We build small handling cells to order, each for a single customer, and we need a six-axis collaborative robot arm with a two-finger gripper, standing on its own floor pedestal. It loads machines and moves bars and blanks beside people, two shifts a day, in workshops with dust, oil mist and splashed coolant. We expect to sell 60 a year.

Orders differ. Some customers want a shorter arm, another colour or their own tool, which needs power and signals at the tool face. Nothing may hang outside the arm where it could snag. A fitter must be able to change a joint on site with hand tools. If the power fails, the arm must hold itself and its load.

This is a middle-priced product: cost matters, but after safe behaviour and repeatability. The maker has lathes, machining centres, grinding, an electronics bench and an assembly room. It uses the trade's usual suppliers of forgings, mouldings, sheet work, extrusions, castings, welding, printed parts, rubber, coatings and drive components.

| Item | Target or limit |
|---|---|
| Payload, beyond the gripper | 5 kg |
| Reach, base axis to centre of tool face, tool pointing down | at least 850 mm |
| Speed of each axis | 180°/s |
| Range | elbow ±145° from straight; base and wrist axes ±300° |
| Repeatability | ±0.05 mm |
| Supply from our cabinet | 48 V DC, 1,500 W |
| Mass with pedestal and gripper | at most 45 kg |
| Floor space of the pedestal | at most 360 mm square |
| Floor anchors in our cells | four M12 on a 280 mm square |
| Arm's mounting face | 300 mm above the floor; six M8 on a 140 mm circle |
| Tool face | ISO 9409-1-50-7-M6 |
| Protection | IP54 |
| Work beside people | ISO 10218-1, ISO/TS 15066 |

---

## What the stretched arm asks

The hardest static case is the arm held level, with the part as far out as the wrist allows. I take 440 mm from shoulder to elbow, 388 mm to the first wrist axis and 116 mm between wrist axes. With the tool pointing down, the tool face lies √(944² + 122²) = 952 mm from the base axis. With the wrist tilted, a gripped part lies about 1.04 m from the shoulder axis.

With estimated link masses, the shoulder holds 9.81 × (8.4×0.22 + 4.0×0.63 + 1.9×0.83 + 1.9×0.89 + 0.6×0.95 + 5×1.04) ≈ 132 N m. This number sizes the large joints.

## Choices that shape the arm

| Question | Chosen | Alternative, and why it loses |
|---|---|---|
| Elbow | forearm beside the upper arm, 148 mm across | in one plane, the Ø120 coupling rings meet at about 100° of fold; 145° is needed |
| Reducer | strain wave | a planetary set with 1 arcmin of play gives 0.28 mm at 952 mm |
| Joint sizes | two, three joints of each | large joints at the wrist add about 2.3 kg each, or 57 N m at the shoulder: 189 N m against 140 |
| Links | drawn tubes with end collars | cast links need a new pattern for each arm length |
| Couplings | V flanges in split clamps | a screw ring outside a Ø120 housing needs a flange of about Ø140 |

## Torque, axis by axis

| Axis | Static need | Rated / peak | Brake at the output |
|---|---|---|---|
| Base | no gravity load | 140 / 215 N m | 216 N m |
| Shoulder | 132 N m | 140 / 215 N m | 216 N m |
| Elbow | about 56 N m | 140 / 215 N m | 216 N m |
| Wrist 1 | about 12 N m | 28 / 56 N m | 40 N m |
| Wrist 2 | about 9 N m | 28 / 56 N m | 40 N m |
| Wrist 3 | set by the part's offset | 28 / 56 N m | 40 N m |

The large motor gives 1.8 N m. Through 120:1, with a quarter lost, that is 162 N m, so the gear's 140 N m governs. At 180°/s the motor turns at 3,600 rpm and gives 680 W. The wrist motor gives 0.4 N m through 100:1 at 3,000 rpm. The elbow is stronger than it needs to be, but the small joint's 28 N m would not hold it.

The large brake gives 1.8 N m, which is 216 N m at the output. The stretched arm asks for 132 N m and, with a margin of 1.5, for 198 N m. A 14 mm brake of 1.3 N m would hold only 156 N m, so I take one 18 mm long and give the cap the 4 mm.

## A hollow joint, built from both ends

From the output inward come the flange, lip seal, crossed roller bearing, gear, motor, brake, two encoder rings and driver board. The crossed roller bearing takes thrust and tilt in one row.

The gear's fixed ring and cup go in from the front. The motor follows from behind, which it can because its Ø64 pilot is wider than the Ø61.9 cam. The front rotor bearing takes the cam's thrust both ways, and the rear one floats on a wave spring.

Eight M5 screws on a 33 mm circle join cup and hub. At 6 kN each and friction of 0.15, plain faces carry 8 × 6 × 0.15 × 16.5 = 119 N m, short of the 215 N m peak. Diamond-coated shims at about 0.5 raise this to nearly 400 N m.

## Links and couplings

The upper-arm tube is Ø90 × 3 wall. Its stress at 132 N m is under 8 MPa, so stiffness decides: it adds roughly 0.3 mm of droop at the tool, which repeats from cycle to cycle. The forearm tube is Ø60 × 3. A shorter arm needs only shorter tubes and leads.

Each large clamp has two M5 screws. At 6 kN each, its 20° flanks press the faces together with about 35 kN, before friction round the ring takes its share. The faces then start to lift at about 650 N m, against 215 N m at a joint's peak and about 250 N m at the foot if the shoulder stalls. The small clamps have M4 screws and reach about 290 N m. Those on the forearm can see 190 N m if the elbow stalls against an obstacle.

Oil mist could creep between bare coupling faces, so a 1 mm O-ring lies in a groove round each pilot. The groove is 0.75 mm deep, so the bore squeezes the ring by a quarter. Sealant fills the 0.15 mm that each retainer stands off its housing.

The clamps leave 2.5 mm on each side at the large joints. At wrists 1 and 2 a rubber band closes the gap to 0.5 mm.

## Pedestal

A 10 mm floor plate, a 222 mm column and a 68 mm cast head make the 300 mm. The column is 3 mm sheet of about 5 kg, which helps to keep the mass down. Six M8×85 screws pass through foot and head into a 10 mm plate welded in the column's mouth. The same six holes fit a customer's machine bed, if it has a Ø116 recess for the foot's 3 mm pilot.

The head is vented, and the base joint's cable tube opens into the foot. A rubber-covered steel cover, Ø100, is therefore pressed into the foot from below, to keep the mist out.

## Wires through the middle

Power and bus wires run from board to board through Ø18 and Ø13 tubes on the joint axes, so none shows outside. They twist with the joint, and ties on the boards hold them beside their plugs. The supply enters by a connector in the back of the foot. The tool gets 24 V and signals at an M8 socket in the middle of its flange.

At 1,500 W the rail carries 31 A over four contacts a pole: 7.8 A each, against 8.5 A for a contact by itself. With all eight loaded the limit is lower, so the controller holds the lasting current to the plug maker's figure for eight, at some cost in pace. The plugs' heating is to be tested.

## Gripper

A self-locking 500 N actuator swings both fingers by levers. In the middle of its flat tip, 44 mm from the pivot, each presses with 250 × 12.5 / 44 = 71 N. At an assumed friction of 0.6 on rubber, two tips hold 85 N, against 49 N for 5 kg at rest. Oil can halve that friction and leave 43 N, so each order's fingers must carry heavy parts on ledges. How far a ledge reaches, and how it gets under the part, has to be worked out from each customer's parts.

## Pieces, materials and processes at 60 arms a year

| Pieces | Material | Process, and what it asks |
|---|---|---|
| Joint housings, elbow bend, pedestal head | aluminium A356 | sand cast, machined; even walls, rounded inside corners |
| Clamps, output and tool flanges, forearm collars, fingers | aluminium 7075-T6 | turned or milled |
| Retainers, motor cans, rear plates, foot, arm collars, link tubes, gripper body | aluminium 6061-T6 | turned, drilled, some milled |
| Hubs, clamp blocks, cable tubes, rotor shafts | steel 42CrMo4 | turned; running and press seats ground |
| Bearing spacers | steel 11SMnPb30 | turned; faces ground to the measured gap |
| Caps | PA12 | powder printed, painted; no mould to pay for |
| Gaskets, joint bands, finger pads | EPDM sponge, EPDM, NBR | laser cut flat |
| Floor plate, column, top plate | steel S235 | laser cut, bent, welded, coated |
| Trim panels | steel DC01 | laser cut, bent |
| Crosshead | brass C360 | milled |
| Driver boards | FR4 | etched, reflowed |

Gears, motors, brakes, bearings, encoders, seals, connectors and the gripper's actuator are bought.

## Assembly and service

Each joint is built and tested on the bench. The pedestal is built, the cover is pressed into the foot, and the foot is bolted on. Then base, shoulder, upper arm, elbow and bend are clamped on in turn. Gripper, wrists and forearm are joined on the bench and clamped to the bend. Leads are plugged in and tied before each cap closes.

On site, a fitter takes off the caps at both ends of the leads, cuts the ties, unplugs the leads and opens the clamps beside the joint.

## Check against the brief

The fingers' ledges aren't in the model below, and no order with heavy oily parts is released without them.

| Target | Verdict |
|---|---|
| Payload 5 kg | to be checked at the shoulder once the links are weighed, as the estimate is 132 of 140 N m; not met by the flat tips on oily parts, 43 of 49 N at rest, until the fingers have ledges; the grip on oily parts in fast moves is to be tested, and parts reaching far beyond the jaws must be lighter |
| Reach 850 mm | met: 952 mm |
| 180°/s | met by calculation, axis by axis |
| Elbow ±145° | met; the axis allows ±165°, the last degrees only for transport, with the wrist turned clear |
| Base and wrists ±300° | met: ±360°; the controller bars poses where the gripper meets the arm or wrist 3's cap could crush a finger |
| Repeatability ±0.05 mm | to be tested |
| 48 V, 1,500 W | met only by sharing: at 680 W each, three large joints alone would give 2,040 W and draw more; the plugs' heating is to be tested |
| Mass 45 kg | not shown yet: 42.0 kg is an estimate, too near the limit to rely on; to be weighed, and if it is over, the pedestal's plates must be lightened |
| Floor space 360 mm | met: 320 mm |
| Anchors, mounting face, tool face | met: four Ø14 holes on a 280 mm square; six M8 on 140 mm, 300 mm up; seven M6 on 50 mm |
| Hold on power loss | met by calculation: 216 against 132 N m; how far the arm sinks is to be measured |
| Nothing hanging outside | met: above the foot all wires run inside |
| Joint changed on site with hand tools | to be tested; the new joint's zero must be set |
| Two shifts a day | to be tested, the twisting wires first; the life of gears and bearings has yet to be calculated from each order's loads and speeds |
| IP54 | to be tested; foot, couplings, retainers and caps are sealed, but oil swells EPDM, so cap gaskets, joint bands and the bend's plug must become NBR, which the model doesn't have yet |
| ISO 10218-1, ISO/TS 15066 | to be tested, with the scanner and the limit on pinching poses at work |
| Middle price | not costed; suppliers must be asked for prices at 60 a year |

Weak spots, which stay open and must be settled before release:

- **Contact force:** it is estimated from motor current, which gear friction blurs. The base axis alone can move the tool at 3 m/s, so full speed is only for when nobody is near. A safety scanner goes out with each arm, for its cell. When someone comes near, it slows the tool to 250 mm/s, which is 15°/s on the base axis with the arm stretched, or to less if the contact tests ask for it.
- **Brakes:** they hold the stretched arm but stop it slowly. The normal stop ramps the drives down first. How far the arm sinks in a power cut must be worked out and measured; if it could trap someone, the shoulder needs a lower speed, as a stronger brake could load the gear beyond its peak.
- **Pinching:** wrist 3's cap passes the forearm collar by an estimated 3 mm, and in the tight fold, as drawn, the forearm comes as near to the base joint's cap, and the wrists come within about 6 mm of the upper arm at its shoulder joint. The controller bars, as a safety limit, poses that leave less than a finger's 25 mm at any of these places; wrist 2 can turn the cap aside, and the tight fold is for transport.
- **Heat:** the boards have no heat sink beyond their copper, so the controller derates them. The lasting torque that this leaves isn't known; if it is below the shoulder's 132 N m, the boards need a heat path into the housing.
- **Gripper:** the jaws are parallel only when shut, so thick parts are held less well. Each order's jaws must be cut to lie parallel at its part's thickness; such fingers aren't drawn yet.
- **Wires and forearm clamps:** both need life and proof tests.

design.py (build123d, millimetres) builds the pieces and their assembly, and ends with product, the parts list, where each made piece names the folder of its shop programs. Part 1 of 3:

FILE: design.py
"""Six-axis collaborative arm, 5 kg, with a two-finger gripper, on its pedestal."""

import math
from functools import cache
from types import SimpleNamespace as Sizes

from build123d import *


# ---------------------------------------------------------------- the chain
DECK = 300  # floor to mounting face
SHOULDER_HEIGHT = 162
UPPER_ARM = 440
ELBOW_OFFSET = 148
FOREARM = 388
WRIST_STEP = 116  # from each wrist axis to the next
SWING, FOREARM_LEAN, TOOL_ROLL = 30, 16.5, 4
ELBOW_LIMIT = 165  # to each side of straight

# ---------------------------------------------------------------- fits and fasteners
EDGE = 0.4  # lead-in on every turned edge
EDGE_BREAK = 0.5  # on the floor plate's open edges
SLIP = 0.04  # off a pilot's diameter
SNUG = 0.01  # off the ground diameters that centre the cam in the gear, and the cable tube in its bearing
BEARING_PLAY = 0.02  # on the seats of the rotor bearings' outer rings
PRESS = 0.03  # on the cable tube's seat
BOND = 0.05  # off a bonded spigot's diameter
TUBE_BOND = 0.3  # between a drawn tube and its collar, on the diameter
TIGHT = 0.01  # on a ground bearing journal's diameter
PIN_SLOT, PIN_SLOT_PLAY = 1, 0.03  # a slot is so much longer and wider than the dowel that clocks in it
PITCH = {2.5: 0.45, 3: 0.5, 4: 0.7, 5: 0.8, 6: 1, 8: 1.25}
CLEARANCE = {2.5: 2.9, 3: 3.4, 4: 4.5, 5: 5.5, 6: 6.6, 8: 9}
COUNTERBORE = {2.5: 5, 3: 6, 4: 8, 5: 10}
CAP_HEAD = {2.5: (4.5, 2), 3: (5.5, 2.5), 4: (7, 3), 5: (8.5, 4), 8: (13, 6)}  # ISO 4762: diameter, key
BUTTON_HEAD = {3: (5.7, 1.65, 2), 4: (7.6, 2.2, 2.5), 6: (10.5, 3.3, 4)}  # ISO 7380: diameter, height, key
SUNK_SIZE, SUNK_HEAD = 2.5, 5.6  # ISO 10642 M2.5
DRILL_POINT = 140


def screws(size, length, count, circle, start=0):
    return Sizes(size=size, length=length, count=count, circle=circle, start=start)


def ring(bore, outside, width):
    return Sizes(bore=bore, outside=outside, width=width)


# ---------------------------------------------------------------- the two joint modules
# A joint's z runs along its axis toward the output, from where the branch (along x) meets it.
LARGE = Sizes(
    name="Large", radius=60, wall=5, front=70, branch=66, front_edge=0.6,
    seam=-35, slant=20, lap=8, cap_face=-77, cap_lean=9, cap_wall=2.5, cap_screw_angles=(50, 130, 230, 310),
    cap_waist=(0.3, 2, 3, 2.6, 1.5), cap_bead=0, cap_edge=3,  # the waist: how far the cap's flank is set in, from rim to face
    mouth=112, retainer_top=70, retainer_screws=screws(4, 12, 8, 101, 22.5),
    branch_room=60, gear_wall=50,
    main_top=63, main=ring(60, 90, 13), seal=ring(70, 80, 5), flange_pilot=4, flange_screws=screws(5, 20, 8, 49, 22.5), flange_grip=11, flange_pocket=60,
    hub_collar=68, hub_collar_width=3.5, boss=ring(25, 42, 4), cup=ring(62, 63, 31), cup_screws=screws(5, 16, 8, 33), block=3,
    spline=ring(64.2, 85, 10), spline_screws=screws(4, 16, 16, 75, 11.25), cam_web=4, cam_pilot=4, cam_screws=screws(3, 10, 4, 31, 45),
    can=88, can_pilot=64, can_lip=3, can_screws=screws(3, 45, 4, 82, 22.5), stator=ring(48, 76, 20), coil=4, poles=16, slots=18, rotor_bore=38,
    front_bearing=ring(40, 52, 7), rear_bearing=ring(35, 44, 5), spring_waves=4, shaft_bore=22, shaft_tail=34, shaft_flats=32,
    tube=ring(18, 20, 0), tube_bearing=ring(20, 27, 4), tube_seal=ring(20, 26, 4),
    brake=ring(38, 68, 18), brake_disc=51, brake_screws=screws(3, 16, 3, 59, 0),
    post_screws=screws(3, 6, 4, 82, 45), motor_ring=52, output_ring=36,
    board=102, board_flat=45, board_notch=(-32, 17, 10), lead=2.4, lead_circle=72,
    ratio=120, rated=140, peak=215)
WRIST = Sizes(
    name="Wrist", radius=45, wall=4.5, front=51, branch=51, front_edge=1,
    seam=-38, slant=15, lap=7, cap_face=-70, cap_lean=6, cap_wall=2, cap_screw_angles=(65, 155, 245, 335),
    cap_waist=(0.3, 1.2, 1.6, 1.6, 1.6), cap_bead=6, cap_edge=4,
    mouth=82, retainer_top=49.5, retainer_screws=screws(3, 10, 12, 73, 15),
    branch_room=45, gear_wall=37,
    main_top=43, main=ring(40, 65, 10), seal=ring(50, 58, 4), flange_pilot=3, flange_screws=screws(4, 14, 6, 24, 30), flange_grip=8, flange_pocket=37,
    hub_collar=47, hub_collar_width=3, boss=ring(17, 31, 3), cup=ring(42.2, 43, 25), cup_screws=screws(4, 12, 6, 24), block=2.5,
    spline=ring(44.2, 60, 8), spline_screws=screws(3, 14, 12, 54, 15), cam_web=3, cam_pilot=3.5, cam_screws=screws(2.5, 8, 4, 20.5, 45),
    can=62, can_pilot=44, can_lip=2, can_screws=screws(3, 35, 4, 56, 30), stator=ring(30, 50, 14), coil=3, poles=10, slots=12, rotor_bore=26,
    front_bearing=ring(25, 37, 7), rear_bearing=ring(25, 32, 4), spring_waves=3, shaft_bore=16, shaft_tail=24.5, shaft_flats=23.5,
    tube=ring(13, 15, 0), tube_bearing=ring(15, 21, 4), tube_seal=ring(15, 20, 3),
    brake=ring(28, 48, 12), brake_disc=35, brake_screws=screws(2.5, 12, 3, 41, 0),
    post_screws=screws(3, 6, 4, 56, 45), motor_ring=46, output_ring=30,
    board=78, board_flat=34.5, board_notch=(-25, 10, 8), lead=1.5, lead_circle=46.5,
    ratio=100, rated=28, peak=56)
WEB = 6.5  # carries the circular spline in front and the motor behind
SPLINE_PILOT, POCKET_FLAT = 4, 0.2  # the depth of the gear's seat; the share of the radius by which the pocket round the gear passes the axis
BUSH_NOSE = 0.5  # the wall of the cable bush where it lines the hub
LIP = 1.5  # the cable tube's shoulder, and the rear plate's spigot
SPRING_LIP, SPRING_ROOM, SPRING_FREE, SPRING_STRIP = 1.2, 1.3, 2.3, 0.45  # behind the rear rotor bearing
ABUTMENT, SPACER_PLAY = 1.5, 0.1  # the height of collar and spacer beside the front rotor bearing; on the spacer's bore
O_RING, O_GROOVE_WIDTH, O_GROOVE_DEPTH = 1, 1.4, 0.75
SHIM = 0.2  # diamond-coated, on both sides of the hub; the flange's is picked to nip the bearing's inner ring
PINCH = 0.15  # the bearing's outer ring stands so far above the face that the retainer is screwed to
POST_STUD, POST_FLATS = 10, 5.5
LEAD_NOTCH, NOTCH_CORNER = 12, 2.5  # for the motor's leads
BOARD, BOARD_SCREW_HOLE, GROMMET = 1.6, 3.2, 1.5
ENCODER_RING, ENCODER_GAP, RING_GAP, RING_LIP, RING_SCREW = 4, 0.7, 0.8, 0.7, screws(2.5, 5, 1, 0)
READ_HEAD = (10, 5, 1.8)
CAST_ROOT = 2.5  # inside corners of castings
BRANCH_STEP, BLEND = 0.5, 4  # the branch is a little slimmer than the barrel, and blends into it
CAP_RIM, CAP_PLAY, CAP_PAD, CAP_SCREW, BEAD_INSET = 2.5, 0.5, 4.4, 6, 0.6
GASKET, GASKET_ROOM, GASKET_WIDTH = 1.5, 1.1, 3.5  # closed-cell EPDM sponge, squeezed by a third between the housing's rim and the cap's ledge

for j in (LARGE, WRIST):  # the stack, from the output bearing back to the board
    j.main_seat = j.main_top - j.main.width
    j.hub_top = j.main_top - j.flange_pilot
    j.hub_face = j.hub_top - SHIM
    j.mouth_floor = j.main_top - PINCH
    j.hub_back = j.main_seat - j.hub_collar_width
    j.boss_top = j.main_seat - 1
    j.cup_floor = j.boss_top - j.boss.width
    j.cup_rim = j.boss_top - j.cup.width
    j.spline_seat = j.cup_rim - 1
    j.spline_top = j.spline_seat + j.spline.width
    j.can_top = j.spline_seat - WEB
    j.can_groove = j.can_top + WEB / 2
    j.shaft_top = j.cup_rim + j.cam_pilot
    j.front_bearing_seat = j.spline_seat - j.can_lip - j.front_bearing.width
    j.stack_top = j.front_bearing_seat - 0.5 - j.coil
    j.stack_back = j.stack_top - j.stator.width
    j.can_back = j.stack_back - j.coil - 2
    j.rear_bearing_seat = j.can_back + LIP - j.rear_bearing.width
    j.spring_seat = j.rear_bearing_seat - SPRING_ROOM
    j.plate_back = j.spring_seat - SPRING_LIP
    j.plate = round(j.can_back - j.plate_back, 1)
    j.brake_back = j.plate_back - j.brake.width
    j.motor_track = j.brake_back - ENCODER_GAP - ENCODER_RING
    j.shaft_back = j.motor_track + RING_LIP
    j.tube_seal_top = j.shaft_back + j.tube_bearing.width + 0.5 + j.tube_seal.width
    j.tube_back = j.motor_track - RING_GAP - ENCODER_RING
    j.board_seat = j.tube_back - ENCODER_GAP - READ_HEAD[2]
    j.post = round(j.plate_back - j.board_seat)
    j.board_hole = j.tube.bore + 2 * GROMMET
    j.rim = j.seam - j.lap + GASKET_ROOM
    j.retainer_grip = j.retainer_top - j.main_top - j.retainer_screws.size - 0.2


# ---------------------------------------------------------------- sockets on the boards
def socket(what, width, back, reach, height, pins=(), latch=0, columns=1):
    """With its plug in it. The lead leaves along y, reach from the first row of pins; pins are (x, y, hole)."""
    return Sizes(what=what, width=width, back=back, reach=reach, height=height, pins=pins, latch=latch, columns=columns)


def micro_fit(columns, rows, pegs):
    return [(3 * (k - (columns - 1) / 2), -3 * row, 1.02) for row in range(rows) for k in range(columns)] + [(x, 4.32, 3) for x in pegs]


SOCKETS = {
    "Large power socket": socket("Micro-Fit 3.0 43045-0800, 8 poles of 8.5 A", 15.7, 3.4, 16, 7.4, micro_fit(4, 2, (-2.35, 2.35)), 3, 4),
    "Wrist power socket": socket("Micro-Fit 3.0 43045-0400, 4 poles of 8.5 A", 9.7, 3.4, 16, 7.4, micro_fit(2, 2, (0,)), 3, 2),
    "Large motor socket": socket("MR30PW, 3 poles of 15 A, 30 A peak", 15.4, 1, 26, 5.5, [(3.5, 0, 1.9), (0, 0, 1.9), (-3.5, 0, 1.9), (-6.5, 5, 1), (6.5, 5, 1)]),
    "Wrist motor socket": socket("Micro-Fit 3.0 43650-0300, 3 poles of 8.5 A", 12.7, 1, 16, 4.4, micro_fit(3, 1, (0,)), 3),
    "Control socket": socket("Pico-Lock 504050-0491, 4 poles of 3 A", 9.8, 2.8, 4.5, 2),
    "Brake socket": socket("JST GH, 2 poles of 1 A", 5.8, 1.6, 5.5, 4.3),
    "Thermistor socket": socket("JST GH, 3 poles of 1 A", 7, 1.6, 5.5, 4.3),
    "Tool lead socket": socket("JST GH, 8 poles of 1 A", 13.3, 1.6, 5.5, 4.3)}
# All stand on the cap's side, as (socket, x, y, turn); at turn 0 the lead leaves along y.
LARGE.sockets = {"branch power": ("Large power socket", 17.5, 0, -90), "branch control": ("Control socket", 27, 15, -90),
                 "shaft power": ("Large power socket", 9, 41, 180), "wrist feed": ("Wrist power socket", -5.5, 41, 180), "shaft control": ("Control socket", -18, 31, 180),
                 "motor": ("Large motor socket", -38, -17, 0), "brake": ("Brake socket", -23, 17, 90), "thermistor": ("Thermistor socket", -25, 2, 0)}
WRIST.sockets = {"branch power": ("Wrist power socket", 10.5, -9, -90), "branch control": ("Control socket", 19, 3.5, -90),
                 "shaft power": ("Wrist power socket", 8, 33, 180), "shaft control": ("Control socket", -4, 21, 180), "tool": ("Tool lead socket", -5.5, 33, 180),
                 "motor": ("Wrist motor socket", -29, -13, 0), "brake": ("Brake socket", -17.5, 11.5, 90), "thermistor": ("Thermistor socket", -17.5, -10, 0)}
# A cable tie through two holes grips each lead before its plugs, as (x, y, turn).
LARGE.ties, LARGE.tie_span = {"branch": (42, 1.5, -90), "shaft": (2, 15, 180)}, 11
WRIST.ties, WRIST.tie_span = {"branch": (31.5, -7, -90), "shaft": (5, 11.5, 180)}, 7.5
TIE_STRAP, TIE_THICK, TIE_HOLE, WIRE, CONTROL_LEAD = 2.5, 1, 3, 1.8, 2.2

# ---------------------------------------------------------------- couplings
# Two V flanges in a split clamp
LARGE.v = Sizes(neck=90, rim=100, land=3, length=9, pilot=70, pin=5, pin_at=40, clamp=120, width=13, screw=screws(5, 16, 2, 111), grip=7, notch=9)
WRIST.v = Sizes(neck=63, rim=71, land=2, length=5.5, pilot=44, pin=4, pin_at=27, clamp=89, width=10, screw=screws(4, 16, 2, 80), grip=8, notch=8)
V_ANGLE, V_PILOT_LENGTH, V_PIN_LENGTH, CLAMP_GAP = 20, 4, 10, 1
LARGE.face, WRIST.face = LARGE.front + LARGE.v.length, WRIST_STEP - WRIST.branch - WRIST.v.length
LARGE.flange_back, WRIST.flange_back = LARGE.front + 0.5, 49
SHOULDER_OFFSET = LARGE.face + LARGE.branch + LARGE.v.length
BAND_STRETCH = 2  # the dust band is stretched over the flange's neck, but drawn with its free bore
JOINT_BAND = ring(WRIST.v.neck - BAND_STRETCH, WRIST.v.clamp, 3)
# Tool flange: ISO 9409-1-50-7-M6, with an 8-pole M8 socket (IEC 61076-2-104) in its middle
TOOL_FLANGE, TOOL_PILOT, TOOL_PIN, TOOL_SCREWS = 63, 31.5, 6, screws(6, 10, 8, 50)
OUTLET_THREAD, OUTLET_PITCH, OUTLET_LENGTH, OUTLET_COLLAR, OUTLET_HEIGHT = 14, 1, 7, 16, 4

# ---------------------------------------------------------------- links
ARM_TUBE = ring(84, 90, 0)
ARM_COLLAR_RIM, ARM_COLLAR_CONE, ARM_SPIGOT = 7, 16, 30
ARM_TUBE_LENGTH = UPPER_ARM - 2 * (LARGE.branch + 2 * LARGE.v.length + ARM_COLLAR_RIM + ARM_COLLAR_CONE)
BEND_REACH, BEND_ROWS = 65, 9
BEND_HEIGHT = ELBOW_OFFSET - LARGE.face
FOREARM_TUBE = ring(54, 60, 0)
CONE_FOOT, CONE_TIP, CONE_LENGTH, CONE_SOCKET = 85, 64, 32, 26
SOCKET_FLOOR = WRIST.v.length + CONE_LENGTH - CONE_SOCKET
FOREARM_TUBE_LENGTH = FOREARM - BEND_REACH - WRIST.branch - 2 * (WRIST.v.length + SOCKET_FLOOR)
TUBE_PIN, TUBE_PIN_LENGTH, ARM_PIN_AT, CONE_PIN_AT, CONE_PIN_TURN, CONE_PIN_LENGTH = 4, 8, 12, 11, 180, 10
BEND_PORT, BEND_PORT_ROW, BEND_PORT_TURN = 5, 0.65, -35  # lets a hook guide the harness round the bend, and is then plugged
ARM_CLAMP_TURN, COLLAR_CLAMP_TURN, WRIST_CLAMP_TURN = 15, 120, -40  # where the clamps' screws lie

# ---------------------------------------------------------------- foot and pedestal
FOOT, FOOT_FLANGE, FOOT_ROOM, FOOT_PILOT, FOOT_PILOT_LENGTH, FOOT_PLAY = 160, 7, 100, 116, 3, 0.2
FOOT_COVER = 12  # the height of the cover pressed into the foot's room
FOOT_HEIGHT = SHOULDER_HEIGHT - LARGE.face
FOOT_SCREWS = screws(8, 85, 6, 140)
FOOT_RECESS, FOOT_RECESS_CIRCLE = 34, 157
FOOT_PIN, FOOT_PIN_LENGTH, FOOT_PIN_ANGLE = 6, 12, 90
HEAD, HEAD_FLAT, HEAD_HEIGHT, HEAD_CORNER = 280, 166, 68, 8
HEAD_BEVEL, HEAD_BEVEL_HEIGHT, HEAD_RIM, HEAD_RECESS, RECESS_CORNER = 18, 11, 12, 2, 12
HEAD_WALL, HEAD_DECK, HEAD_BOSS = 6, 8, 14
VENT, VENT_PITCH, VENT_ROWS = 3, 5, 3
TRIM, TRIM_HEIGHT, TRIM_MIDDLE, TRIM_STEP, TRIM_SLOPE, TRIM_WRAP = 2.5, 50, 29, 77, 13, 20
TRIM_SCREW, TRIM_SCREW_AT = screws(4, 8, 2, 0), (58, 18)
COLUMN_INSET, COLUMN_WALL, COLUMN_CORNER, COLUMN_SEAM = 1, 3, 50, 0.4
PLATE, FLOOR_PLATE, ANCHOR, ANCHOR_PITCH, PLATE_HOLE = 10, 320, 14, 280, 110
HOLD_DOWN = screws(8, 0, 2, 250, 45)  # inside the column; they hold the floor plate while its edge is chamfered
COLUMN_HEIGHT = DECK - HEAD_HEIGHT - PLATE
# An M23 flange connector on a spot face in the back of the foot
INLET, INLET_HOLE, INLET_FLANGE, INLET_PLATE, INLET_DEPTH, INLET_FACE, INLET_AT, INLET_SCREWS = 23, 20, 26, 3, 14, 38, (65, 30), screws(2.5, 8, 4, 28, 45)

# ---------------------------------------------------------------- gripper (z from the tool flange's face)
GRIP_PLATE, GRIP_PILOT_LENGTH, GRIP_NECK, GRIP_NECK_LENGTH = 4, 2.5, 26, 40
PALM, PALM_START, PALM_END, PALM_THICK, PALM_RAMP = 50, 72, 90, 17, 68
FINGER, FINGER_SLOT, SLOT_FLOOR, PIVOT, PIVOT_AT = 11, 11.1, 69, 4, (19, 84)
# A shut finger, from its pivot: x away from the other finger, y forward. The jaws are then parallel, with a V for round work
FINGER_HUB, FINGER_LENGTH, FINGER_TIP, FINGER_HEEL, FINGER_THROAT = 10, 47, 5, (0, 27), (-5, 14)
PAD, PAD_WIDTH, PAD_BEND, JAW_FLAT, JAW_V, JAW_V_DEPTH, JAW_REAR = 2, 10, 2, 5.5, 8.5, 6, 1.5
LEVER, LEVER_SWING, LEVER_NECK, KNUCKLE, FINGER_ROOT = 13, 16, 3.2, 5, 1.8
CROSSHEAD, CROSSHEAD_WEB, CROSSHEAD_SCREW = (17, 11), 6.5, screws(3, 16, 1, 0)
ACTUATOR, ACTUATOR_LENGTH, ACTUATOR_NOSE, NOSE_LENGTH, ROD, ROD_HOLE = 22, 44, 12, 18, 6, 9
ACTUATOR_SCREWS, ACTUATOR_GRIP = screws(2.5, 25, 2, 17), 20
TOOL_PLUG, TOOL_PLUG_LENGTH = 7, 12


def sin(degrees):
    return math.sin(math.radians(degrees))


def cos(degrees):
    return math.cos(math.radians(degrees))


def tan(degrees):
    return math.tan(math.radians(degrees))


FLIP = Rot(180, 0, 0)
STROKE = 2 * LEVER * sin(LEVER_SWING)
KNUCKLE_AT = (PIVOT_AT[0] - LEVER * cos(LEVER_SWING), PIVOT_AT[1] + STROKE / 2)
ROD_END = KNUCKLE_AT[1] - CROSSHEAD[1] / 2


# ================================================================ sketches and holes
def half_section(*corners, edge=EDGE):
    """A turned piece's half section from (radius, z) corners. Square outside corners are broken by edge, or by a corner's third number."""
    points = [Vector(c[0], c[1]) for c in corners]
    way = sum(a.cross(b).Z for a, b in zip(points, points[1:] + points[:1]))
    outline = []
    for corner, before, here, after in zip(corners, points[-1:] + points, points, points[1:] + points[:1]):
        come, go = here - before, after - here
        size = min(corner[2] if len(corner) > 2 else edge, 0.4 * come.length, 0.4 * go.length)
        if size and here.X and come.cross(go).Z * way > 0 and come.get_angle(go) > 60:
            outline += [here - come.normalized() * size, here + go.normalized() * size]
        else:
            outline.append(here)
    with BuildSketch(Plane.XZ) as section:
        Polygon(*(outline if way > 0 else outline[::-1]), align=None)
    return section.sketch


def ring_section(bore, outside, low, high, edge=EDGE):
    return half_section((bore / 2, low), (outside / 2, low), (outside / 2, high), (bore / 2, high), edge=edge)


def v_flange(v, face, way):
    """Corners of a V flange from its face back to its neck; way is the side that the face looks to."""
    root = v.land + (v.rim - v.neck) / 2 * tan(V_ANGLE)
    return [(v.rim / 2, face), (v.rim / 2, face - way * v.land, 0), (v.neck / 2, face - way * root)]


def seal_groove(v, face, way):
    """Corners of the O-ring's groove round a coupling's pilot, from the face outward."""
    pilot, root, middle = (v.pilot - SLIP) / 2, v.pilot / 2 - O_GROOVE_DEPTH, face + way * V_PILOT_LENGTH / 2
    near, far = middle - way * O_GROOVE_WIDTH / 2, middle + way * O_GROOVE_WIDTH / 2
    return [(pilot, near, 0), (root, near), (root, far), (pilot, far, 0)]


def thread_depth(size, engaged):
    return engaged + 1.5 * PITCH[size] + 0.1


def core_depth(size, depth):
    return depth + 1.5 * PITCH[size] + 0.1


def cut_hole(*steps, point=True):
    """A blind hole along -z at each current place, from (diameter, depth) steps."""
    corners, top = [(0, 0)], 0
    for diameter, depth in steps:
        corners += [(diameter / 2, -top), (diameter / 2, -depth)]
        top = depth
    corners.append((0, -top - point * steps[-1][0] / 2 / tan(DRILL_POINT / 2)))
    add(Solid.revolve(half_section(*corners, edge=0).face(), 360, Axis.Z), mode=Mode.SUBTRACT)


def cut_thread(size, engaged, point=True):
    """A blind tapped hole for a screw that goes in so far."""
    depth = thread_depth(size, engaged)
    cut_hole((size, depth), (size - PITCH[size], core_depth(size, depth)), point=point)


def pin_slot(size):
    """It lies along x, toward the pilot or the other dowel, and takes up the scatter of their distance."""
    with BuildSketch() as slot:
        SlotOverall(size + PIN_SLOT, size + PIN_SLOT_PLAY)
    return slot.sketch.face()


def cut_pin_slot(size, depth):
    """A dowel's slot along -z at each current place."""
    add(Solid.extrude(pin_slot(size), (0, 0, -depth)), mode=Mode.SUBTRACT)


def cut_countersink(depth):
    """Room for a countersunk screw whose head is flush with a round face."""
    cone = (SUNK_HEAD - CLEARANCE[SUNK_SIZE]) / 2
    section = half_section((0, 1), (SUNK_HEAD / 2 + 1, 1), (CLEARANCE[SUNK_SIZE] / 2, -cone), (CLEARANCE[SUNK_SIZE] / 2, -depth), (0, -depth), edge=0)
    add(Solid.revolve(section.face(), 360, Axis.Z), mode=Mode.SUBTRACT)


def angles(pattern):
    return [pattern.start + 360 * k / pattern.count for k in range(pattern.count)]


def on_circle(pattern, z, way=1):
    """The places of a bolt circle on the face at z, which looks to way."""
    return [Rot(0, 0, a) * Pos(pattern.circle / 2, 0, z) * Rot(0 if way > 0 else 180, 0, 0) for a in angles(pattern)]


def radial(radius, z, turns):
    """Places round the z axis that look outward."""
    return [Rot(0, 0, a) * Pos(radius, 0, z) * Rot(0, 90, 0) for a in turns]


def slanted(z, angle):
    """The plane through the axis at z that falls toward the branch."""
    return Plane((0, 0, z), x_dir=(cos(angle), 0, -sin(angle)), z_dir=(sin(angle), 0, cos(angle)))


def branch_end(x, z=0):
    """The end of a branch: z points out of it, and x to its dowel."""
    return Location(Plane((x, 0, z), x_dir=(0, 0, 1), z_dir=(1, 0, 0)))


def octagon(inset, corner):
    """The pedestal's outline, set in from the head's."""
    half, flat = HEAD / 2 - inset, HEAD_FLAT / 2 - inset * tan(22.5)
    with BuildSketch() as outline:
        Polygon((half, -flat), (half, flat), (flat, half), (-flat, half), (-half, flat), (-half, -flat), (-flat, -half), (flat, -half), align=None)
        fillet(outline.vertices(), corner)
    return outline.sketch


def cap_screw_places(j, radius):
    return [radial(radius, j.seam - j.lap / 2 - j.radius * cos(a) * tan(j.slant), [a])[0] for a in j.cap_screw_angles]


# ================================================================ castings
@cache
def tee(radius, front, branch):
    """A barrel with its branch, open-ended at the back."""
    with BuildPart() as body:
        with Locations((0, 0, front)):
            Cylinder(radius, front + 2 * radius, rotation=(0, 0, 180), align=(Align.CENTER, Align.CENTER, Align.MAX))
        with BuildSketch(Plane.YZ.rotated((90, 0, 0))):
            Circle(radius - BRANCH_STEP)
        extrude(amount=branch)
        fillet(body.edges().filter_by(GeomType.BSPLINE), BLEND)
    return body.part


@cache
def branch_room(name):
    """The cored room in a branch: open to the motor's side, walled off from the gear."""
    j = JOINTS[name]
    with BuildPart() as room:
        with BuildSketch(Plane.YZ.offset(j.radius / 3)):
            Circle(j.radius - j.wall - 1)
            with Locations((0, j.radius * 0.65)):
                Rectangle(2 * j.radius, j.radius, align=(Align.CENTER, Align.MIN), mode=Mode.SUBTRACT)
        extrude(amount=j.branch_room - j.radius / 3)
        fillet(room.faces().sort_by(Axis.X)[-1].edges(), CAST_ROOT)
        with Locations((0, 0, j.can_top)):
            Cylinder(j.gear_wall, j.radius, align=(Align.CENTER, Align.CENTER, Align.MIN), mode=Mode.SUBTRACT)
    return room.part


@cache
def gear_pocket(name):
    """Cored out round the gear, on the side away from the branch."""
    j = JOINTS[name]
    floor = j.spline_seat + SPLINE_PILOT
    with BuildPart() as pocket:
        with BuildSketch(Plane.XY.offset(floor)) as outline:
            Circle(j.radius - j.wall)
            with Locations((POCKET_FLAT * j.radius, 0)):
                Rectangle(j.radius, 2 * j.radius, align=(Align.MIN, Align.CENTER), mode=Mode.SUBTRACT)
            fillet(outline.vertices().group_by(Axis.X)[-1], 2 * CAST_ROOT)
        extrude(amount=j.main_seat - j.wall - floor)
        fillet(pocket.faces().filter_by(Axis.Z).edges(), CAST_ROOT)
    return pocket.part


def add_v_end(j, end):
    """A female V flange with its bore and dowel slot on the shoulder at end."""
    v = j.v
    with Locations(end):
        cut_hole((v.pilot, j.branch - j.branch_room + 1), point=False)
        add(Solid.revolve(half_section((v.pilot / 2, 0, 0), (v.pilot / 2, v.length), *v_flange(v, v.length, 1), (v.neck / 2, 0, 0)).face(), 360, Axis.Z))
    with Locations(end * Pos(v.pin_at, 0, v.length)):
        cut_pin_slot(v.pin, V_PIN_LENGTH / 2 + 2)


def housing(j):
    passage, inside, gear_top = j.spline.outside / 2 + 0.3, j.radius - j.wall, j.spline_seat + SPLINE_PILOT - 0.5
    with BuildPart() as part:
        add(tee(j.radius, j.front, j.branch))
        chamfer(part.edges().filter_by(GeomType.CIRCLE).sort_by(Axis.Z)[-1], j.front_edge)
        split(bisect_by=slanted(j.rim, j.slant), keep=Keep.TOP)
        # retainer's mouth, bearing seat, gear seat, web and motor room
        room = half_section((0, j.front), (j.mouth / 2, j.front), (j.mouth / 2, j.mouth_floor),
                             (j.main.outside / 2 + EDGE, j.mouth_floor), (j.main.outside / 2, j.mouth_floor - EDGE), (j.main.outside / 2, j.main_seat),
                             (passage, j.main_seat), (passage, gear_top), (j.spline.outside / 2, gear_top), (j.spline.outside / 2, j.spline_seat),
                             (j.can_pilot / 2, j.spline_seat), (j.can_pilot / 2, j.can_top + 2 * EDGE), (j.can_pilot / 2 + 2 * EDGE, j.can_top),
                             (inside, j.can_top), (inside, -2 * j.radius), (0, -2 * j.radius), edge=0).face()
        revolve(room.fillet_2d(CAST_ROOT, [room.vertices().sort_by_distance((inside, 0, j.can_top))[0]]), Axis.Z, mode=Mode.SUBTRACT)
        add([branch_room(j.name), gear_pocket(j.name)], mode=Mode.SUBTRACT)
        add_v_end(j, branch_end(j.branch))
        with Locations(*on_circle(j.retainer_screws, j.mouth_floor)):
            cut_thread(j.retainer_screws.size, j.retainer_screws.length - j.retainer_grip)
        for pattern in (j.spline_screws, j.can_screws):
            with Locations(*on_circle(pattern, j.spline_seat)):
                cut_hole((pattern.size, WEB), point=False)
        with Locations(*cap_screw_places(j, j.radius + 1)):
            cut_hole((SUNK_SIZE, j.wall + 2), point=False)
    return part.part


def bend_row(share):
    """The elbow's section so far round the bend: its plane and radius."""
    turn, ease = 90 * share, share ** 3 * (3 - 2 * share ** 1.4)
    centre = (BEND_REACH * (1 - cos(turn)), 0, LARGE.v.length + (BEND_HEIGHT - LARGE.v.length) * sin(turn))
    return Plane(centre, x_dir=(cos(turn), 0, -sin(turn)), z_dir=(sin(turn), 0, cos(turn))), LARGE.radius + (WRIST.radius - LARGE.radius) * ease


@cache
def bend_body(wall=0):
    """The elbow's outside, or with a wall the room between its two end walls."""
    with BuildPart() as body:
        for k in range(BEND_ROWS):
            plane, radius = bend_row(k / (BEND_ROWS - 1))
            with BuildSketch(plane):
                Circle(radius - wall)
        loft()
        if wall:
            split(bisect_by=Plane.XY.offset(LARGE.v.length + LARGE.branch - LARGE.branch_room), keep=Keep.TOP)
            split(bisect_by=Plane.YZ.offset(BEND_REACH - WRIST.branch + WRIST.branch_room), keep=Keep.BOTTOM)
            fillet(body.faces().filter_by(GeomType.PLANE).edges(), CAST_ROOT)
    return body.part


def bend_port():
    """Square to the elbow's skin."""
    before, here, after = [plane.location * radial(radius, 0, [BEND_PORT_TURN])[0] for plane, radius in (bend_row(BEND_PORT_ROW + step) for step in (-0.01, 0, 0.01))]
    across = Plane(here).y_dir
    return Location(Plane(here.position, x_dir=across, z_dir=across.cross(after.position - before.position)))


BEND_LARGE_END = Pos(0, 0, LARGE.v.length) * Rot(180, 0, 0)
BEND_SMALL_END = branch_end(BEND_REACH, BEND_HEIGHT) * Rot(0, 0, 180)


def make_elbow_bend():
    with BuildPart() as part:
        add(bend_body())
        add(bend_body(LARGE.wall), mode=Mode.SUBTRACT)
        add_v_end(LARGE, BEND_LARGE_END)
        add_v_end(WRIST, BEND_SMALL_END)
        with Locations(bend_port() * Pos(0, 0, 2)):
            cut_hole((BEND_PORT, LARGE.wall + 5), point=False)
    return part.part


def head_body(stock=0):
    """The pedestal head's outside; stock, with draft, lies on the faces that are milled."""
    crown = HEAD_HEIGHT + HEAD_RECESS
    shoulder = Pos(0, 0, crown - HEAD_BEVEL_HEIGHT * (1 + stock / HEAD_BEVEL)) * octagon(-stock, HEAD_CORNER + stock).face()
    with BuildPart() as body:
        extrude(shoulder, -shoulder.center().Z - stock, taper=-0.7 * stock)
        loft([shoulder, Pos(0, 0, crown) * octagon(HEAD_BEVEL, HEAD_CORNER).face()])
    return body.part


def head_room(stock=0):
    """The cored room under the deck, with a ring of bosses that carries the foot."""
    ceiling, middle = HEAD_HEIGHT - HEAD_DECK, FOOT_SCREWS.circle / 2
    shoulder = Pos(0, 0, ceiling - HEAD_BEVEL_HEIGHT / 2) * octagon(HEAD_WALL, RECESS_CORNER).face()
    with BuildPart() as room:
        extrude(shoulder, -shoulder.center().Z - stock)
        loft([shoulder, Pos(0, 0, ceiling) * octagon(HEAD_BEVEL + 3, RECESS_CORNER).face()])
        fillet(room.edges().group_by(Axis.Z)[-3], 2 * CAST_ROOT)
        with BuildSketch(Plane.XY.offset(ceiling)) as ribs:
            Circle(middle + HEAD_WALL / 2)
            Circle(middle - HEAD_WALL / 2, mode=Mode.SUBTRACT)
            with Locations(*on_circle(FOOT_SCREWS, 0), *HEAD_PIN_PLACES, FOOT_PIN_PLACE):
                Circle(HEAD_BOSS / 2)
            fillet(ribs.vertices().filter_by(lambda v: min(abs(math.hypot(v.X, v.Y) - middle - side * HEAD_WALL / 2) for side in (-1, 1)) < 0.01), CAST_ROOT)
        extrude(amount=-2 * HEAD_HEIGHT, mode=Mode.SUBTRACT)
        fillet(room.edges().group_by(Axis.Z)[-1].filter_by(lambda e: math.hypot(e.center().X, e.center().Y) < middle + HEAD_BOSS), CAST_ROOT)
    return room.part


def trim_screw_places(proud=0):
    """On the head: front and back, upper left and lower right."""
    x, z = TRIM_SCREW_AT
    return [Rot(0, 0, turn) * Pos(side * x, -HEAD / 2 - proud, TRIM_MIDDLE - side * z) * Rot(90, 0, 0) for turn in (0, 180) for side in (-1, 1)]


def vent_places():
    """On the head's cut corners, in the half that the trim leaves free."""
    reach = (HEAD + HEAD_FLAT) / 2 * cos(45)
    return [Rot(0, 0, turn + side * 45) * Pos(across * VENT_PITCH / 2, -reach, TRIM_MIDDLE - side * TRIM_HEIGHT / 4 + (row - 1) * VENT_PITCH) * Rot(90, 0, 0)
            for turn in (0, 180) for side in (-1, 1) for across in (-1, 1) for row in range(VENT_ROWS)]


FOOT_PIN_PLACE = Rot(0, 0, FOOT_PIN_ANGLE) * Pos(FOOT_SCREWS.circle / 2, 0, 0)
HEAD_PIN_PLACES = HEAD_HOLE_PLACE, HEAD_SLOT_PLACE = [Rot(0, 0, turn) * FOOT_PIN_PLACE for turn in (60, 240)]


def make_pedestal_head():
    with BuildPart() as part:
        add(head_body())
        add(head_room(), mode=Mode.SUBTRACT)
        extrude(Pos(0, 0, HEAD_HEIGHT) * octagon(HEAD_BEVEL + HEAD_RIM, RECESS_CORNER), HEAD_RECESS, mode=Mode.SUBTRACT)
        with Locations((0, 0, HEAD_HEIGHT)):
            cut_hole((FOOT_PILOT, HEAD_DECK + 1), point=False)
        with Locations(*on_circle(FOOT_SCREWS, HEAD_HEIGHT)):
            cut_hole((CLEARANCE[FOOT_SCREWS.size], HEAD_HEIGHT), point=False)
        with Locations(Pos(0, 0, HEAD_HEIGHT) * FOOT_PIN_PLACE, HEAD_HOLE_PLACE * FLIP):
            cut_hole((FOOT_PIN, FOOT_PIN_LENGTH / 2 + 2))
        with Locations(HEAD_SLOT_PLACE * FLIP):
            cut_pin_slot(FOOT_PIN, FOOT_PIN_LENGTH / 2 + 2)
        with Locations(*trim_screw_places()):
            cut_hole((TRIM_SCREW.size, HEAD_WALL + 4), point=False)
        with Locations(*vent_places()):
            cut_hole((VENT, HEAD_WALL + 4), point=False)
    return part.part


# ================================================================ a joint's own pieces
def oval(radius, z, angle):
    """Where a slanted plane cuts a cylinder about the axis."""
    with BuildSketch(slanted(z, angle)) as section:
        Ellipse(radius / cos(angle), radius)
    return section.sketch.face()


def cap(j):
    rim_back = j.seam - j.lap - j.cap_wall
    waist = [(k / (len(j.cap_waist) - 1), inset) for k, inset in enumerate(j.cap_waist)]

    def flank(wall):
        start, end = rim_back + wall + 0.5, j.cap_face + (wall or j.cap_bead / 2)
        return [oval(j.radius - max(inset + wall, GASKET_WIDTH * bool(wall)), start + (end - start) * share, j.slant + (j.cap_lean - j.slant) * share) for share, inset in waist]

    with BuildPart() as part:
        loft([oval(j.radius + CAP_RIM, j.seam, j.slant), oval(j.radius + CAP_RIM, rim_back, j.slant)])
        fillet(part.edges().filter_by(lambda e: e.is_closed).sort_by(Axis.Z)[0], 1.5)
        loft(flank(0))
        if j.cap_bead:
            loft([oval(j.radius - BEAD_INSET, j.cap_face + rise, j.cap_lean) for rise in (j.cap_bead, 0)])
        fillet(part.faces().filter_by(GeomType.PLANE).sort_by(Axis.Z)[0].edges(), j.cap_edge)
        loft(flank(j.cap_wall), mode=Mode.SUBTRACT)
        loft([oval(j.radius + CAP_PLAY, j.seam + 1, j.slant), oval(j.radius + CAP_PLAY, j.seam - j.lap, j.slant)], mode=Mode.SUBTRACT)
        # the rim clears the branch and its blend
        with BuildSketch(Plane.YZ.offset(j.radius * 0.9)):
            Circle(j.radius + BLEND - 0.5)
        extrude(amount=j.radius / 2, mode=Mode.SUBTRACT)
        # pads under the screws bridge the play
        with Locations(*cap_screw_places(j, j.radius + BOND)):
            Cone(CAP_PAD / 2, CAP_PAD / 2 + 0.8, 2 * CAP_PLAY, align=(Align.CENTER, Align.CENTER, Align.MIN))
        with Locations(*cap_screw_places(j, j.radius + CAP_RIM)):
            cut_countersink(CAP_RIM + 1)
    return part.part


def gasket(j):
    """Flat; it lies on the housing's slanted rim."""
    with BuildPart() as part:
        with BuildSketch():
            for radius, mode in ((j.radius, Mode.ADD), (j.radius - GASKET_WIDTH, Mode.SUBTRACT)):
                Ellipse(radius / cos(j.slant), radius, mode=mode)
        extrude(amount=GASKET)
    return part.part


def retainer(j):
    """Clamps the output bearing's outer ring and carries the lip seal."""
    lip, outside, seal_top = (j.main.bore + j.main.outside) / 4 + 1.5, j.mouth / 2 - 0.2, j.main_top + 1 + j.seal.width
    mouth = [(j.seal.outside / 2, j.retainer_top)] if j is LARGE else [(TOOL_FLANGE / 2 + 0.5, j.retainer_top), (TOOL_FLANGE / 2 + 0.5, seal_top), (j.seal.outside / 2, seal_top)]
    size = j.retainer_screws.size
    with BuildPart() as part:
        revolve(half_section((lip, j.main_top), (outside, j.main_top), (outside, j.retainer_top), *mouth, (j.seal.outside / 2, j.main_top + 1), (lip, j.main_top + 1, 0)), Axis.Z)
        with Locations(*on_circle(j.retainer_screws, j.retainer_top)):
            CounterBoreHole(CLEARANCE[size] / 2, COUNTERBORE[size] / 2, j.retainer_top - j.main_top - j.retainer_grip)
    return part.part


def flange_shank(j, pocket, bore, mouth=EDGE):
    """Corners of an output flange from its pocket, through its bore and round the bearing pilot, to the end of the seal's journal."""
    floor, pilot = j.hub_top + j.flange_grip, (j.main.bore - SLIP) / 2
    return [(pocket / 2, floor), (bore / 2, floor, mouth), (bore / 2, j.hub_top, mouth), (pilot, j.hub_top), (pilot, j.main_top), (j.seal.bore / 2, j.main_top), (j.seal.bore / 2, j.flange_back)]


def output_flange(j):
    v, pilot, end = j.v, (j.v.pilot - SLIP) / 2, j.face + V_PILOT_LENGTH
    with BuildPart() as part:
        revolve(half_section(*flange_shank(j, j.flange_pocket, j.tube.bore + 2), (v.neck / 2, j.flange_back), *v_flange(v, j.face, 1)[::-1], (pilot, j.face), *seal_groove(v, j.face, 1), (pilot, end), (j.flange_pocket / 2, end)), Axis.Z)
        with Locations(*on_circle(j.flange_screws, j.hub_top + j.flange_grip)):
            Hole(CLEARANCE[j.flange_screws.size] / 2)
        with Locations((v.pin_at, 0, j.face)):
            cut_hole((v.pin, V_PIN_LENGTH / 2 + 1))
    return part.part


def tool_flange_section(bore):
    j, rim = WRIST, (TOOL_FLANGE - SLIP) / 2
    return half_section(*flange_shank(j, TOOL_PILOT, bore, EDGE + (OUTLET_THREAD - bore) / 2), (rim, j.flange_back), (rim, j.face), (TOOL_PILOT / 2, j.face))


def make_tool_flange():
    """ISO 9409-1-50-7-M6; the pilot is 7.5 deep above the screws' heads and the socket."""
    j, (pin, *threads) = WRIST, on_circle(TOOL_SCREWS, WRIST.face)
    with BuildPart() as part:
        revolve(tool_flange_section(OUTLET_THREAD), Axis.Z)
        with Locations(*on_circle(j.flange_screws, j.hub_top + j.flange_grip)):
            Hole(CLEARANCE[j.flange_screws.size] / 2)
        with Locations(*threads):
            cut_thread(TOOL_SCREWS.size, TOOL_SCREWS.length - GRIP_PLATE, point=False)
        with Locations(pin):
            cut_hole((TOOL_PIN, TOOL_PIN + 1))
    return part.part


def output_hub(j):
    """Joins the flexspline to the output bearing's inner ring."""
    journal, lip, floor = (j.main.bore + TIGHT) / 2, j.tube.bore / 2 + BUSH_NOSE, j.boss_top + SHIM
    with BuildPart() as part:
        revolve(half_section((j.tube.outside / 2, floor), (j.boss.outside / 2, floor), (j.boss.outside / 2, j.hub_back), (j.hub_collar / 2, j.hub_back),
                             (j.hub_collar / 2, j.main_seat), (journal, j.main_seat), (journal, j.hub_face), (lip, j.hub_face),
                             (lip, j.hub_top - LIP, 0), (j.tube.outside / 2, j.hub_top - LIP)), Axis.Z)
        for pattern in (j.cup_screws, j.flange_screws):
            with Locations(*on_circle(pattern, j.hub_face)):
                Hole(pattern.size / 2)
    return part.part


def clamp_block(j):
    """Spreads the screws' load over the flexspline's boss."""
    bore, pilot = j.tube.outside / 2 + 0.25, (j.boss.bore - SLIP) / 2
    with BuildPart() as part:
        revolve(half_section((bore, j.cup_floor - j.block), (j.boss.outside / 2, j.cup_floor - j.block), (j.boss.outside / 2, j.cup_floor), (pilot, j.cup_floor),
                             (pilot, j.cup_floor + 2), (bore, j.cup_floor + 2), edge=0.3), Axis.Z)
        with Locations(*on_circle(j.cup_screws, j.cup_floor)):
            Hole(CLEARANCE[j.cup_screws.size] / 2)
    return part.part


def cable_tube(j):
    """Pressed into the hub. Its ground outside runs in the seal and the bearing in the rotor's tail, and carries the output encoder's ring."""
    journal, seat, top = (j.tube.outside - SNUG) / 2, (j.tube.outside + PRESS) / 2, j.hub_top - LIP
    with BuildPart() as part:
        revolve(half_section((j.tube.bore / 2, j.tube_back), (journal - 0.4, j.tube_back, 0), (journal, j.tube_back + 0.8), (journal, j.boss_top - 0.5), (seat, j.boss_top),
                             (seat, top), (j.tube.bore / 2, top), edge=0.3), Axis.Z)
    return part.part


def motor_can(j):
    """Holds the stator and the front rotor bearing. Its pilot is wider than the cam, so that the motor goes into the gear last."""
    pilot, root, top = (j.can_pilot - SNUG) / 2, j.can_pilot / 2 - O_GROOVE_DEPTH, j.spline_seat - 0.2
    bearing, stack, coils = (j.front_bearing.outside + BEARING_PLAY) / 2, j.stator.outside / 2, j.stator.outside / 2 - 3
    bearing_top, low, high = j.front_bearing_seat + j.front_bearing.width, j.can_groove - O_GROOVE_WIDTH / 2, j.can_groove + O_GROOVE_WIDTH / 2
    with BuildPart() as part:
        revolve(half_section((stack, j.can_back), (j.can / 2, j.can_back), (j.can / 2, j.can_top), (pilot, j.can_top),
                             (pilot, low, 0), (root, low), (root, high), (pilot, high, 0), (pilot, top),
                             (bearing - 2, top), (bearing - 2, bearing_top), (bearing, bearing_top), (bearing, j.front_bearing_seat),
                             (coils, j.front_bearing_seat), (coils, j.stack_top), (stack, j.stack_top)), Axis.Z)
        with Locations(*on_circle(j.can_screws, j.can_top)):
            Hole(CLEARANCE[j.can_screws.size] / 2)
        with Locations(*on_circle(j.post_screws, j.can_back, -1)):
            cut_thread(j.post_screws.size, POST_STUD - j.plate)
    return part.part


def rear_plate(j):
    """Closes the can and carries the brake. The rear rotor bearing slides in it, against a wave spring."""
    bearing, spigot, top = (j.rear_bearing.outside + BEARING_PLAY) / 2, (j.stator.outside - SLIP) / 2, j.can_back + LIP
    lip = j.rear_bearing.outside / 2 - SPRING_LIP
    with BuildPart() as part:
        revolve(half_section((lip, j.plate_back), (j.can / 2, j.plate_back), (j.can / 2, j.can_back), (spigot, j.can_back), (spigot, top),
                             (bearing, top), (bearing, j.spring_seat), (lip, j.spring_seat, 0)), Axis.Z)
        for pattern in (j.post_screws, j.can_screws):
            with Locations(*on_circle(pattern, j.can_back)):
                Hole(CLEARANCE[pattern.size] / 2)
        with Locations(*on_circle(j.brake_screws, j.can_back)):
            Hole(j.brake_screws.size / 2)
        with BuildSketch(Plane.XY.offset(j.plate_back)):
            with Locations((NOTCH_CORNER - j.lead_circle / 2, 0)):
                RectangleRounded(j.can, LEAD_NOTCH, NOTCH_CORNER, align=(Align.MAX, Align.CENTER))
        extrude(amount=j.plate + LIP, mode=Mode.SUBTRACT)
    return part.part


def rotor_shaft(j):
    """Hollow, with the cable tube's seal and bearing in its tail, whose two flats drive the brake disc and the encoder ring."""
    front, rear, seat = (j.front_bearing.bore + TIGHT) / 2, (j.rear_bearing.bore + TIGHT) / 2, (j.rotor_bore - BOND) / 2
    collar, tail, rear_top = j.front_bearing.bore / 2 + ABUTMENT, (j.shaft_tail - BOND) / 2, j.rear_bearing_seat + j.rear_bearing.width
    bearing, seal, bearing_top = (j.tube_bearing.outside - TIGHT) / 2, j.tube_seal.outside / 2, j.shaft_back + j.tube_bearing.width
    with BuildPart() as part:
        revolve(half_section((bearing, j.shaft_back), (tail, j.shaft_back), (tail, j.rear_bearing_seat - 0.5), (rear, j.rear_bearing_seat), (rear, rear_top),
                             (seat, rear_top, 0), (seat, j.stack_top + 1), (collar, j.stack_top + 1), (collar, j.front_bearing_seat), (front, j.front_bearing_seat),
                             (front, j.shaft_top), (j.shaft_bore / 2, j.shaft_top), (j.shaft_bore / 2, j.tube_seal_top), (seal, j.tube_seal_top),
                             (seal, bearing_top), (bearing, bearing_top), edge=0.3), Axis.Z)
        with Locations(*on_circle(j.cam_screws, j.shaft_top)):
            cut_thread(j.cam_screws.size, j.cam_screws.length - j.cam_web)
        with BuildSketch(Plane.XY.offset(j.shaft_back)):
            with GridLocations(j.shaft_flats - BOND + 4, 0, 2, 1):
                Rectangle(4, j.shaft_tail)
        extrude(amount=j.plate_back - j.shaft_back, mode=Mode.SUBTRACT)
    return part.part


def bearing_spacer(j):
    """Between the cam and the front bearing's inner ring; it takes the cam's thrust when the load drives the gear."""
    bearing = j.front_bearing
    with BuildPart() as part:
        revolve(ring_section(bearing.bore + SPACER_PLAY, bearing.bore + 2 * ABUTMENT, j.front_bearing_seat + bearing.width, j.cup_rim, edge=0.3), Axis.Z)
    return part.part


def on_board(x, y, turn):
    return Pos(x, y, BOARD) * Rot(0, 0, turn)


def head_places(j):
    """The read heads hang under the board, over the rims of their rings."""
    return {name: Pos(READ_HEAD[1] / 2 + 0.5 - size / 2, 0, 0) * Rot(0, 0, 90) * FLIP for name, size in (("motor", j.motor_ring), ("output", j.output_ring))}


def tie_holes(j):
    return [on_board(*tie) * Pos(side * j.tie_span / 2, 0) for tie in j.ties.values() for side in (-1, 1)]


def board_outline(j):
    """The flat lets the harness past, and the notch the motor's and the brake's leads."""
    x, y, width = j.board_notch
    with BuildSketch() as outline:
        Circle(j.board / 2)
        with Locations((j.board_flat, 0)):
            Rectangle(j.board, j.board, align=(Align.MIN, Align.CENTER), mode=Mode.SUBTRACT)
        with Locations((x, y)):
            RectangleRounded(j.board, width, 2, align=(Align.MAX, Align.CENTER), mode=Mode.SUBTRACT)
        Circle(j.board_hole / 2, mode=Mode.SUBTRACT)
        with Locations(*[tuple(place.position)[:2] for place in tie_holes(j)]):
            Circle(TIE_HOLE / 2, mode=Mode.SUBTRACT)
    return outline.sketch


def driver_board(j):
    """The bare board."""
    with BuildPart() as part:
        with BuildSketch():
            add(board_outline(j))
            with PolarLocations(j.post_screws.circle / 2, j.post_screws.count, j.post_screws.start):
                Circle(BOARD_SCREW_HOLE / 2, mode=Mode.SUBTRACT)
            for kind, *where in j.sockets.values():
                for x, y, hole in SOCKETS[kind].pins:
                    with Locations(tuple((on_board(*where) * Pos(x, y)).position)[:2]):
                        Circle(hole / 2, mode=Mode.SUBTRACT)
        extrude(amount=BOARD)
    return part.part


JOINTS = {"Large": LARGE, "Wrist": WRIST}


def make_large_housing(): return housing(LARGE)
def make_large_cap(): return cap(LARGE)
def make_large_gasket(): return gasket(LARGE)
def make_large_retainer(): return retainer(LARGE)
def make_large_output_flange(): return output_flange(LARGE)
def make_large_output_hub(): return output_hub(LARGE)
def make_large_clamp_block(): return clamp_block(LARGE)
def make_large_cable_tube(): return cable_tube(LARGE)
def make_large_motor_can(): return motor_can(LARGE)
def make_large_rear_plate(): return rear_plate(LARGE)
def make_large_rotor_shaft(): return rotor_shaft(LARGE)
def make_large_bearing_spacer(): return bearing_spacer(LARGE)
def make_large_driver_board(): return driver_board(LARGE)
def make_wrist_housing(): return housing(WRIST)
def make_wrist_cap(): return cap(WRIST)
def make_wrist_gasket(): return gasket(WRIST)
def make_wrist_retainer(): return retainer(WRIST)
def make_wrist_output_flange(): return output_flange(WRIST)
def make_wrist_output_hub(): return output_hub(WRIST)
def make_wrist_clamp_block(): return clamp_block(WRIST)
def make_wrist_cable_tube(): return cable_tube(WRIST)
def make_wrist_motor_can(): return motor_can(WRIST)
def make_wrist_rear_plate(): return rear_plate(WRIST)
def make_wrist_rotor_shaft(): return rotor_shaft(WRIST)
def make_wrist_bearing_spacer(): return bearing_spacer(WRIST)
def make_wrist_driver_board(): return driver_board(WRIST)


# ================================================================ links
def clamp_section(v):
    bore, root, half = v.neck / 2 + 1, v.rim / 2 + 0.5, v.width / 2
    flank = [(r, v.land + (v.rim / 2 - r) * tan(V_ANGLE)) for r in (bore, root)]
    return half_section((bore, -half), (v.clamp / 2, -half), (v.clamp / 2, half), (bore, half), (*flank[0], 0), flank[1], (root, -flank[1][1]), (bore, -flank[0][1], 0))


def clamp_screw_place(v):
    return Pos(v.screw.circle / 2, CLAMP_GAP / 2 + v.grip, 0) * Rot(-90, 0, 0)

def clamp_half(v):
    """Two of them, drawn together by two screws, wedge a pair of V flanges shut."""
    with BuildPart() as part:
        revolve(clamp_section(v), Axis.Z)
        split(bisect_by=Plane.XZ.offset(-CLAMP_GAP / 2), keep=Keep.BOTTOM)
        with BuildSketch(Plane(clamp_screw_place(v))):
            SlotCenterPoint((v.notch, 0), (0, 0), v.notch)
        extrude(amount=v.clamp / 4, mode=Mode.SUBTRACT)
        with Locations(clamp_screw_place(v)):
            cut_hole((CLEARANCE[v.screw.size], v.grip), point=False)
        with Locations(Pos(-v.screw.circle / 2, CLAMP_GAP / 2, 0) * Rot(90, 0, 0)):
            cut_thread(v.screw.size, v.screw.length - v.grip - CLAMP_GAP)
    return part.part


def make_clamp_half(): return clamp_half(LARGE.v)
def make_wrist_clamp_half(): return clamp_half(WRIST.v)
def make_collar_clamp_half(): return clamp_half(WRIST.v)


INLET_PLACE = Pos(0, *INLET_AT) * Rot(-90, 0, 0)


def make_foot():
    v, shoulder, pilot = LARGE.v, FOOT_HEIGHT - LARGE.v.length, (FOOT_PILOT - FOOT_PLAY) / 2
    with BuildPart() as part:
        revolve(half_section((FOOT_ROOM / 2, -FOOT_PILOT_LENGTH), (pilot, -FOOT_PILOT_LENGTH), (pilot, 0), (FOOT / 2, 0), (FOOT / 2, FOOT_FLANGE / 2),
                             (LARGE.radius, shoulder), (v.neck / 2, shoulder), *v_flange(v, FOOT_HEIGHT, 1)[::-1], (v.pilot / 2, FOOT_HEIGHT),
                             (v.pilot / 2, shoulder - 6), (FOOT_ROOM / 2, shoulder - 14)), Axis.Z)
        with BuildSketch(Plane.XY.offset(FOOT_FLANGE)):
            with PolarLocations(FOOT_RECESS_CIRCLE / 2, FOOT_SCREWS.count):
                Circle(FOOT_RECESS / 2)
        extrude(amount=shoulder, mode=Mode.SUBTRACT)
        with Locations(*on_circle(FOOT_SCREWS, FOOT_FLANGE)):
            cut_hole((CLEARANCE[FOOT_SCREWS.size], FOOT_FLANGE), point=False)
        with Locations(FOOT_PIN_PLACE * Rot(180, 0, 0)):
            cut_hole((FOOT_PIN, FOOT_PIN_LENGTH / 2 + 1))
        with Locations((v.pin_at, 0, FOOT_HEIGHT)):
            cut_pin_slot(v.pin, V_PIN_LENGTH / 2 + 2)
        with Locations(INLET_PLACE * Pos(0, 0, FOOT / 2 - INLET_AT[0])):
            cut_hole((INLET_FACE, FOOT / 2 - INLET_AT[0]), (INLET_HOLE, (FOOT - FOOT_ROOM) / 2 + 2), point=False)
        with Locations(*[INLET_PLACE * place for place in on_circle(INLET_SCREWS, 0)]):
            cut_thread(INLET_SCREWS.size, INLET_SCREWS.length - INLET_PLATE)
    return part.part


ARM_TUBE_SEAT = LARGE.v.length + ARM_COLLAR_RIM + ARM_COLLAR_CONE


def make_arm_collar():
    """z = 0 is its V flange's face; the spigot is bonded and pinned in the tube."""
    v, pilot, spigot, end = LARGE.v, (LARGE.v.pilot - SLIP) / 2, (ARM_TUBE.bore - TUBE_BOND) / 2, ARM_TUBE_SEAT + ARM_SPIGOT
    with BuildPart() as part:
        revolve(half_section((pilot - 3, -V_PILOT_LENGTH), (pilot, -V_PILOT_LENGTH), *seal_groove(v, 0, -1)[::-1], (pilot, 0), *v_flange(v, 0, -1), (v.neck / 2, v.length), (LARGE.radius, v.length),
                             (LARGE.radius, v.length + ARM_COLLAR_RIM), (ARM_TUBE.outside / 2 + 0.5, ARM_TUBE_SEAT), (spigot, ARM_TUBE_SEAT), (spigot, end, 1),
                             (spigot - 4, end), (spigot - 4, v.length + 5), (pilot - 3, v.length)), Axis.Z)
        with Locations(Pos(v.pin_at, 0, 0) * FLIP):
            cut_hole((v.pin, V_PIN_LENGTH / 2 + 1))
        with Locations(*radial(ARM_TUBE.outside / 2, ARM_TUBE_SEAT + ARM_PIN_AT, [0])):
            cut_hole((TUBE_PIN, TUBE_PIN_LENGTH + 1), point=False)
    return part.part


def link_tube(tube, length, pin_at):
    with BuildPart() as part:
        revolve(ring_section(tube.bore, tube.outside, 0, length), Axis.Z)
        with Locations(*[radial(tube.outside / 2 + 1, z, [0])[0] for z in (pin_at, length - pin_at)]):
            cut_hole((TUBE_PIN, TUBE_PIN_LENGTH), point=False)
    return part.part


def make_arm_tube():
    return link_tube(ARM_TUBE, ARM_TUBE_LENGTH, ARM_PIN_AT)


def make_forearm_tube():
    return link_tube(FOREARM_TUBE, FOREARM_TUBE_LENGTH, CONE_PIN_AT)


def make_forearm_collar():
    """z = 0 is its V flange's face; the tube is bonded and pinned in the cone."""
    v, pilot, tip, seat = WRIST.v, (WRIST.v.pilot - SLIP) / 2, WRIST.v.length + CONE_LENGTH, (FOREARM_TUBE.outside + TUBE_BOND) / 2
    with BuildPart() as part:
        revolve(half_section((pilot - 3, -V_PILOT_LENGTH), (pilot, -V_PILOT_LENGTH), *seal_groove(v, 0, -1)[::-1], (pilot, 0), *v_flange(v, 0, -1), (v.neck / 2, v.length), (CONE_FOOT / 2, v.length),
                             (CONE_FOOT / 2, v.length + 1), (CONE_TIP / 2, tip), (seat, tip), (seat, SOCKET_FLOOR), (FOREARM_TUBE.bore / 2 - 1, SOCKET_FLOOR), (pilot - 3, v.length)), Axis.Z)
        with Locations(Pos(v.pin_at, 0, 0) * FLIP):
            cut_hole((v.pin, V_PIN_LENGTH / 2 + 1))
        with Locations(*radial(CONE_FOOT / 2, SOCKET_FLOOR + CONE_PIN_AT, [CONE_PIN_TURN])):
            cut_hole((TUBE_PIN, (CONE_FOOT - FOREARM_TUBE.bore) / 2), point=False)
    return part.part


def make_joint_band():
    with BuildPart() as part:
        with BuildSketch():
            Circle(JOINT_BAND.outside / 2)
            Circle(JOINT_BAND.bore / 2, mode=Mode.SUBTRACT)
        extrude(amount=JOINT_BAND.width)
    return part.part


# ================================================================ pedestal
def make_column():
    """One rolled sheet, welded at the back; the seam is dressed flush before it is coated."""
    with BuildPart() as part:
        extrude(octagon(COLUMN_INSET, COLUMN_CORNER), COLUMN_HEIGHT)
        extrude(octagon(COLUMN_INSET + COLUMN_WALL, COLUMN_CORNER - COLUMN_WALL), COLUMN_HEIGHT, mode=Mode.SUBTRACT)
        Box(COLUMN_SEAM, HEAD, COLUMN_HEIGHT, align=(Align.CENTER, Align.MIN, Align.MIN), mode=Mode.SUBTRACT)
    return part.part


def make_floor_plate():
    """For four M12 anchors."""
    with BuildPart() as part:
        with BuildSketch():
            RectangleRounded(FLOOR_PLATE, FLOOR_PLATE, (FLOOR_PLATE - ANCHOR_PITCH) / 2)
            Circle(PLATE_HOLE, mode=Mode.SUBTRACT)
            with GridLocations(ANCHOR_PITCH, ANCHOR_PITCH, 2, 2):
                Circle(ANCHOR / 2, mode=Mode.SUBTRACT)
            with Locations(*on_circle(HOLD_DOWN, 0)):
                Circle(CLEARANCE[HOLD_DOWN.size] / 2, mode=Mode.SUBTRACT)
        extrude(amount=PLATE)
        chamfer(part.edges().group_by(Axis.Z)[-1].filter_by(lambda e: e.center().length > HEAD / 2), EDGE_BREAK)
    return part.part
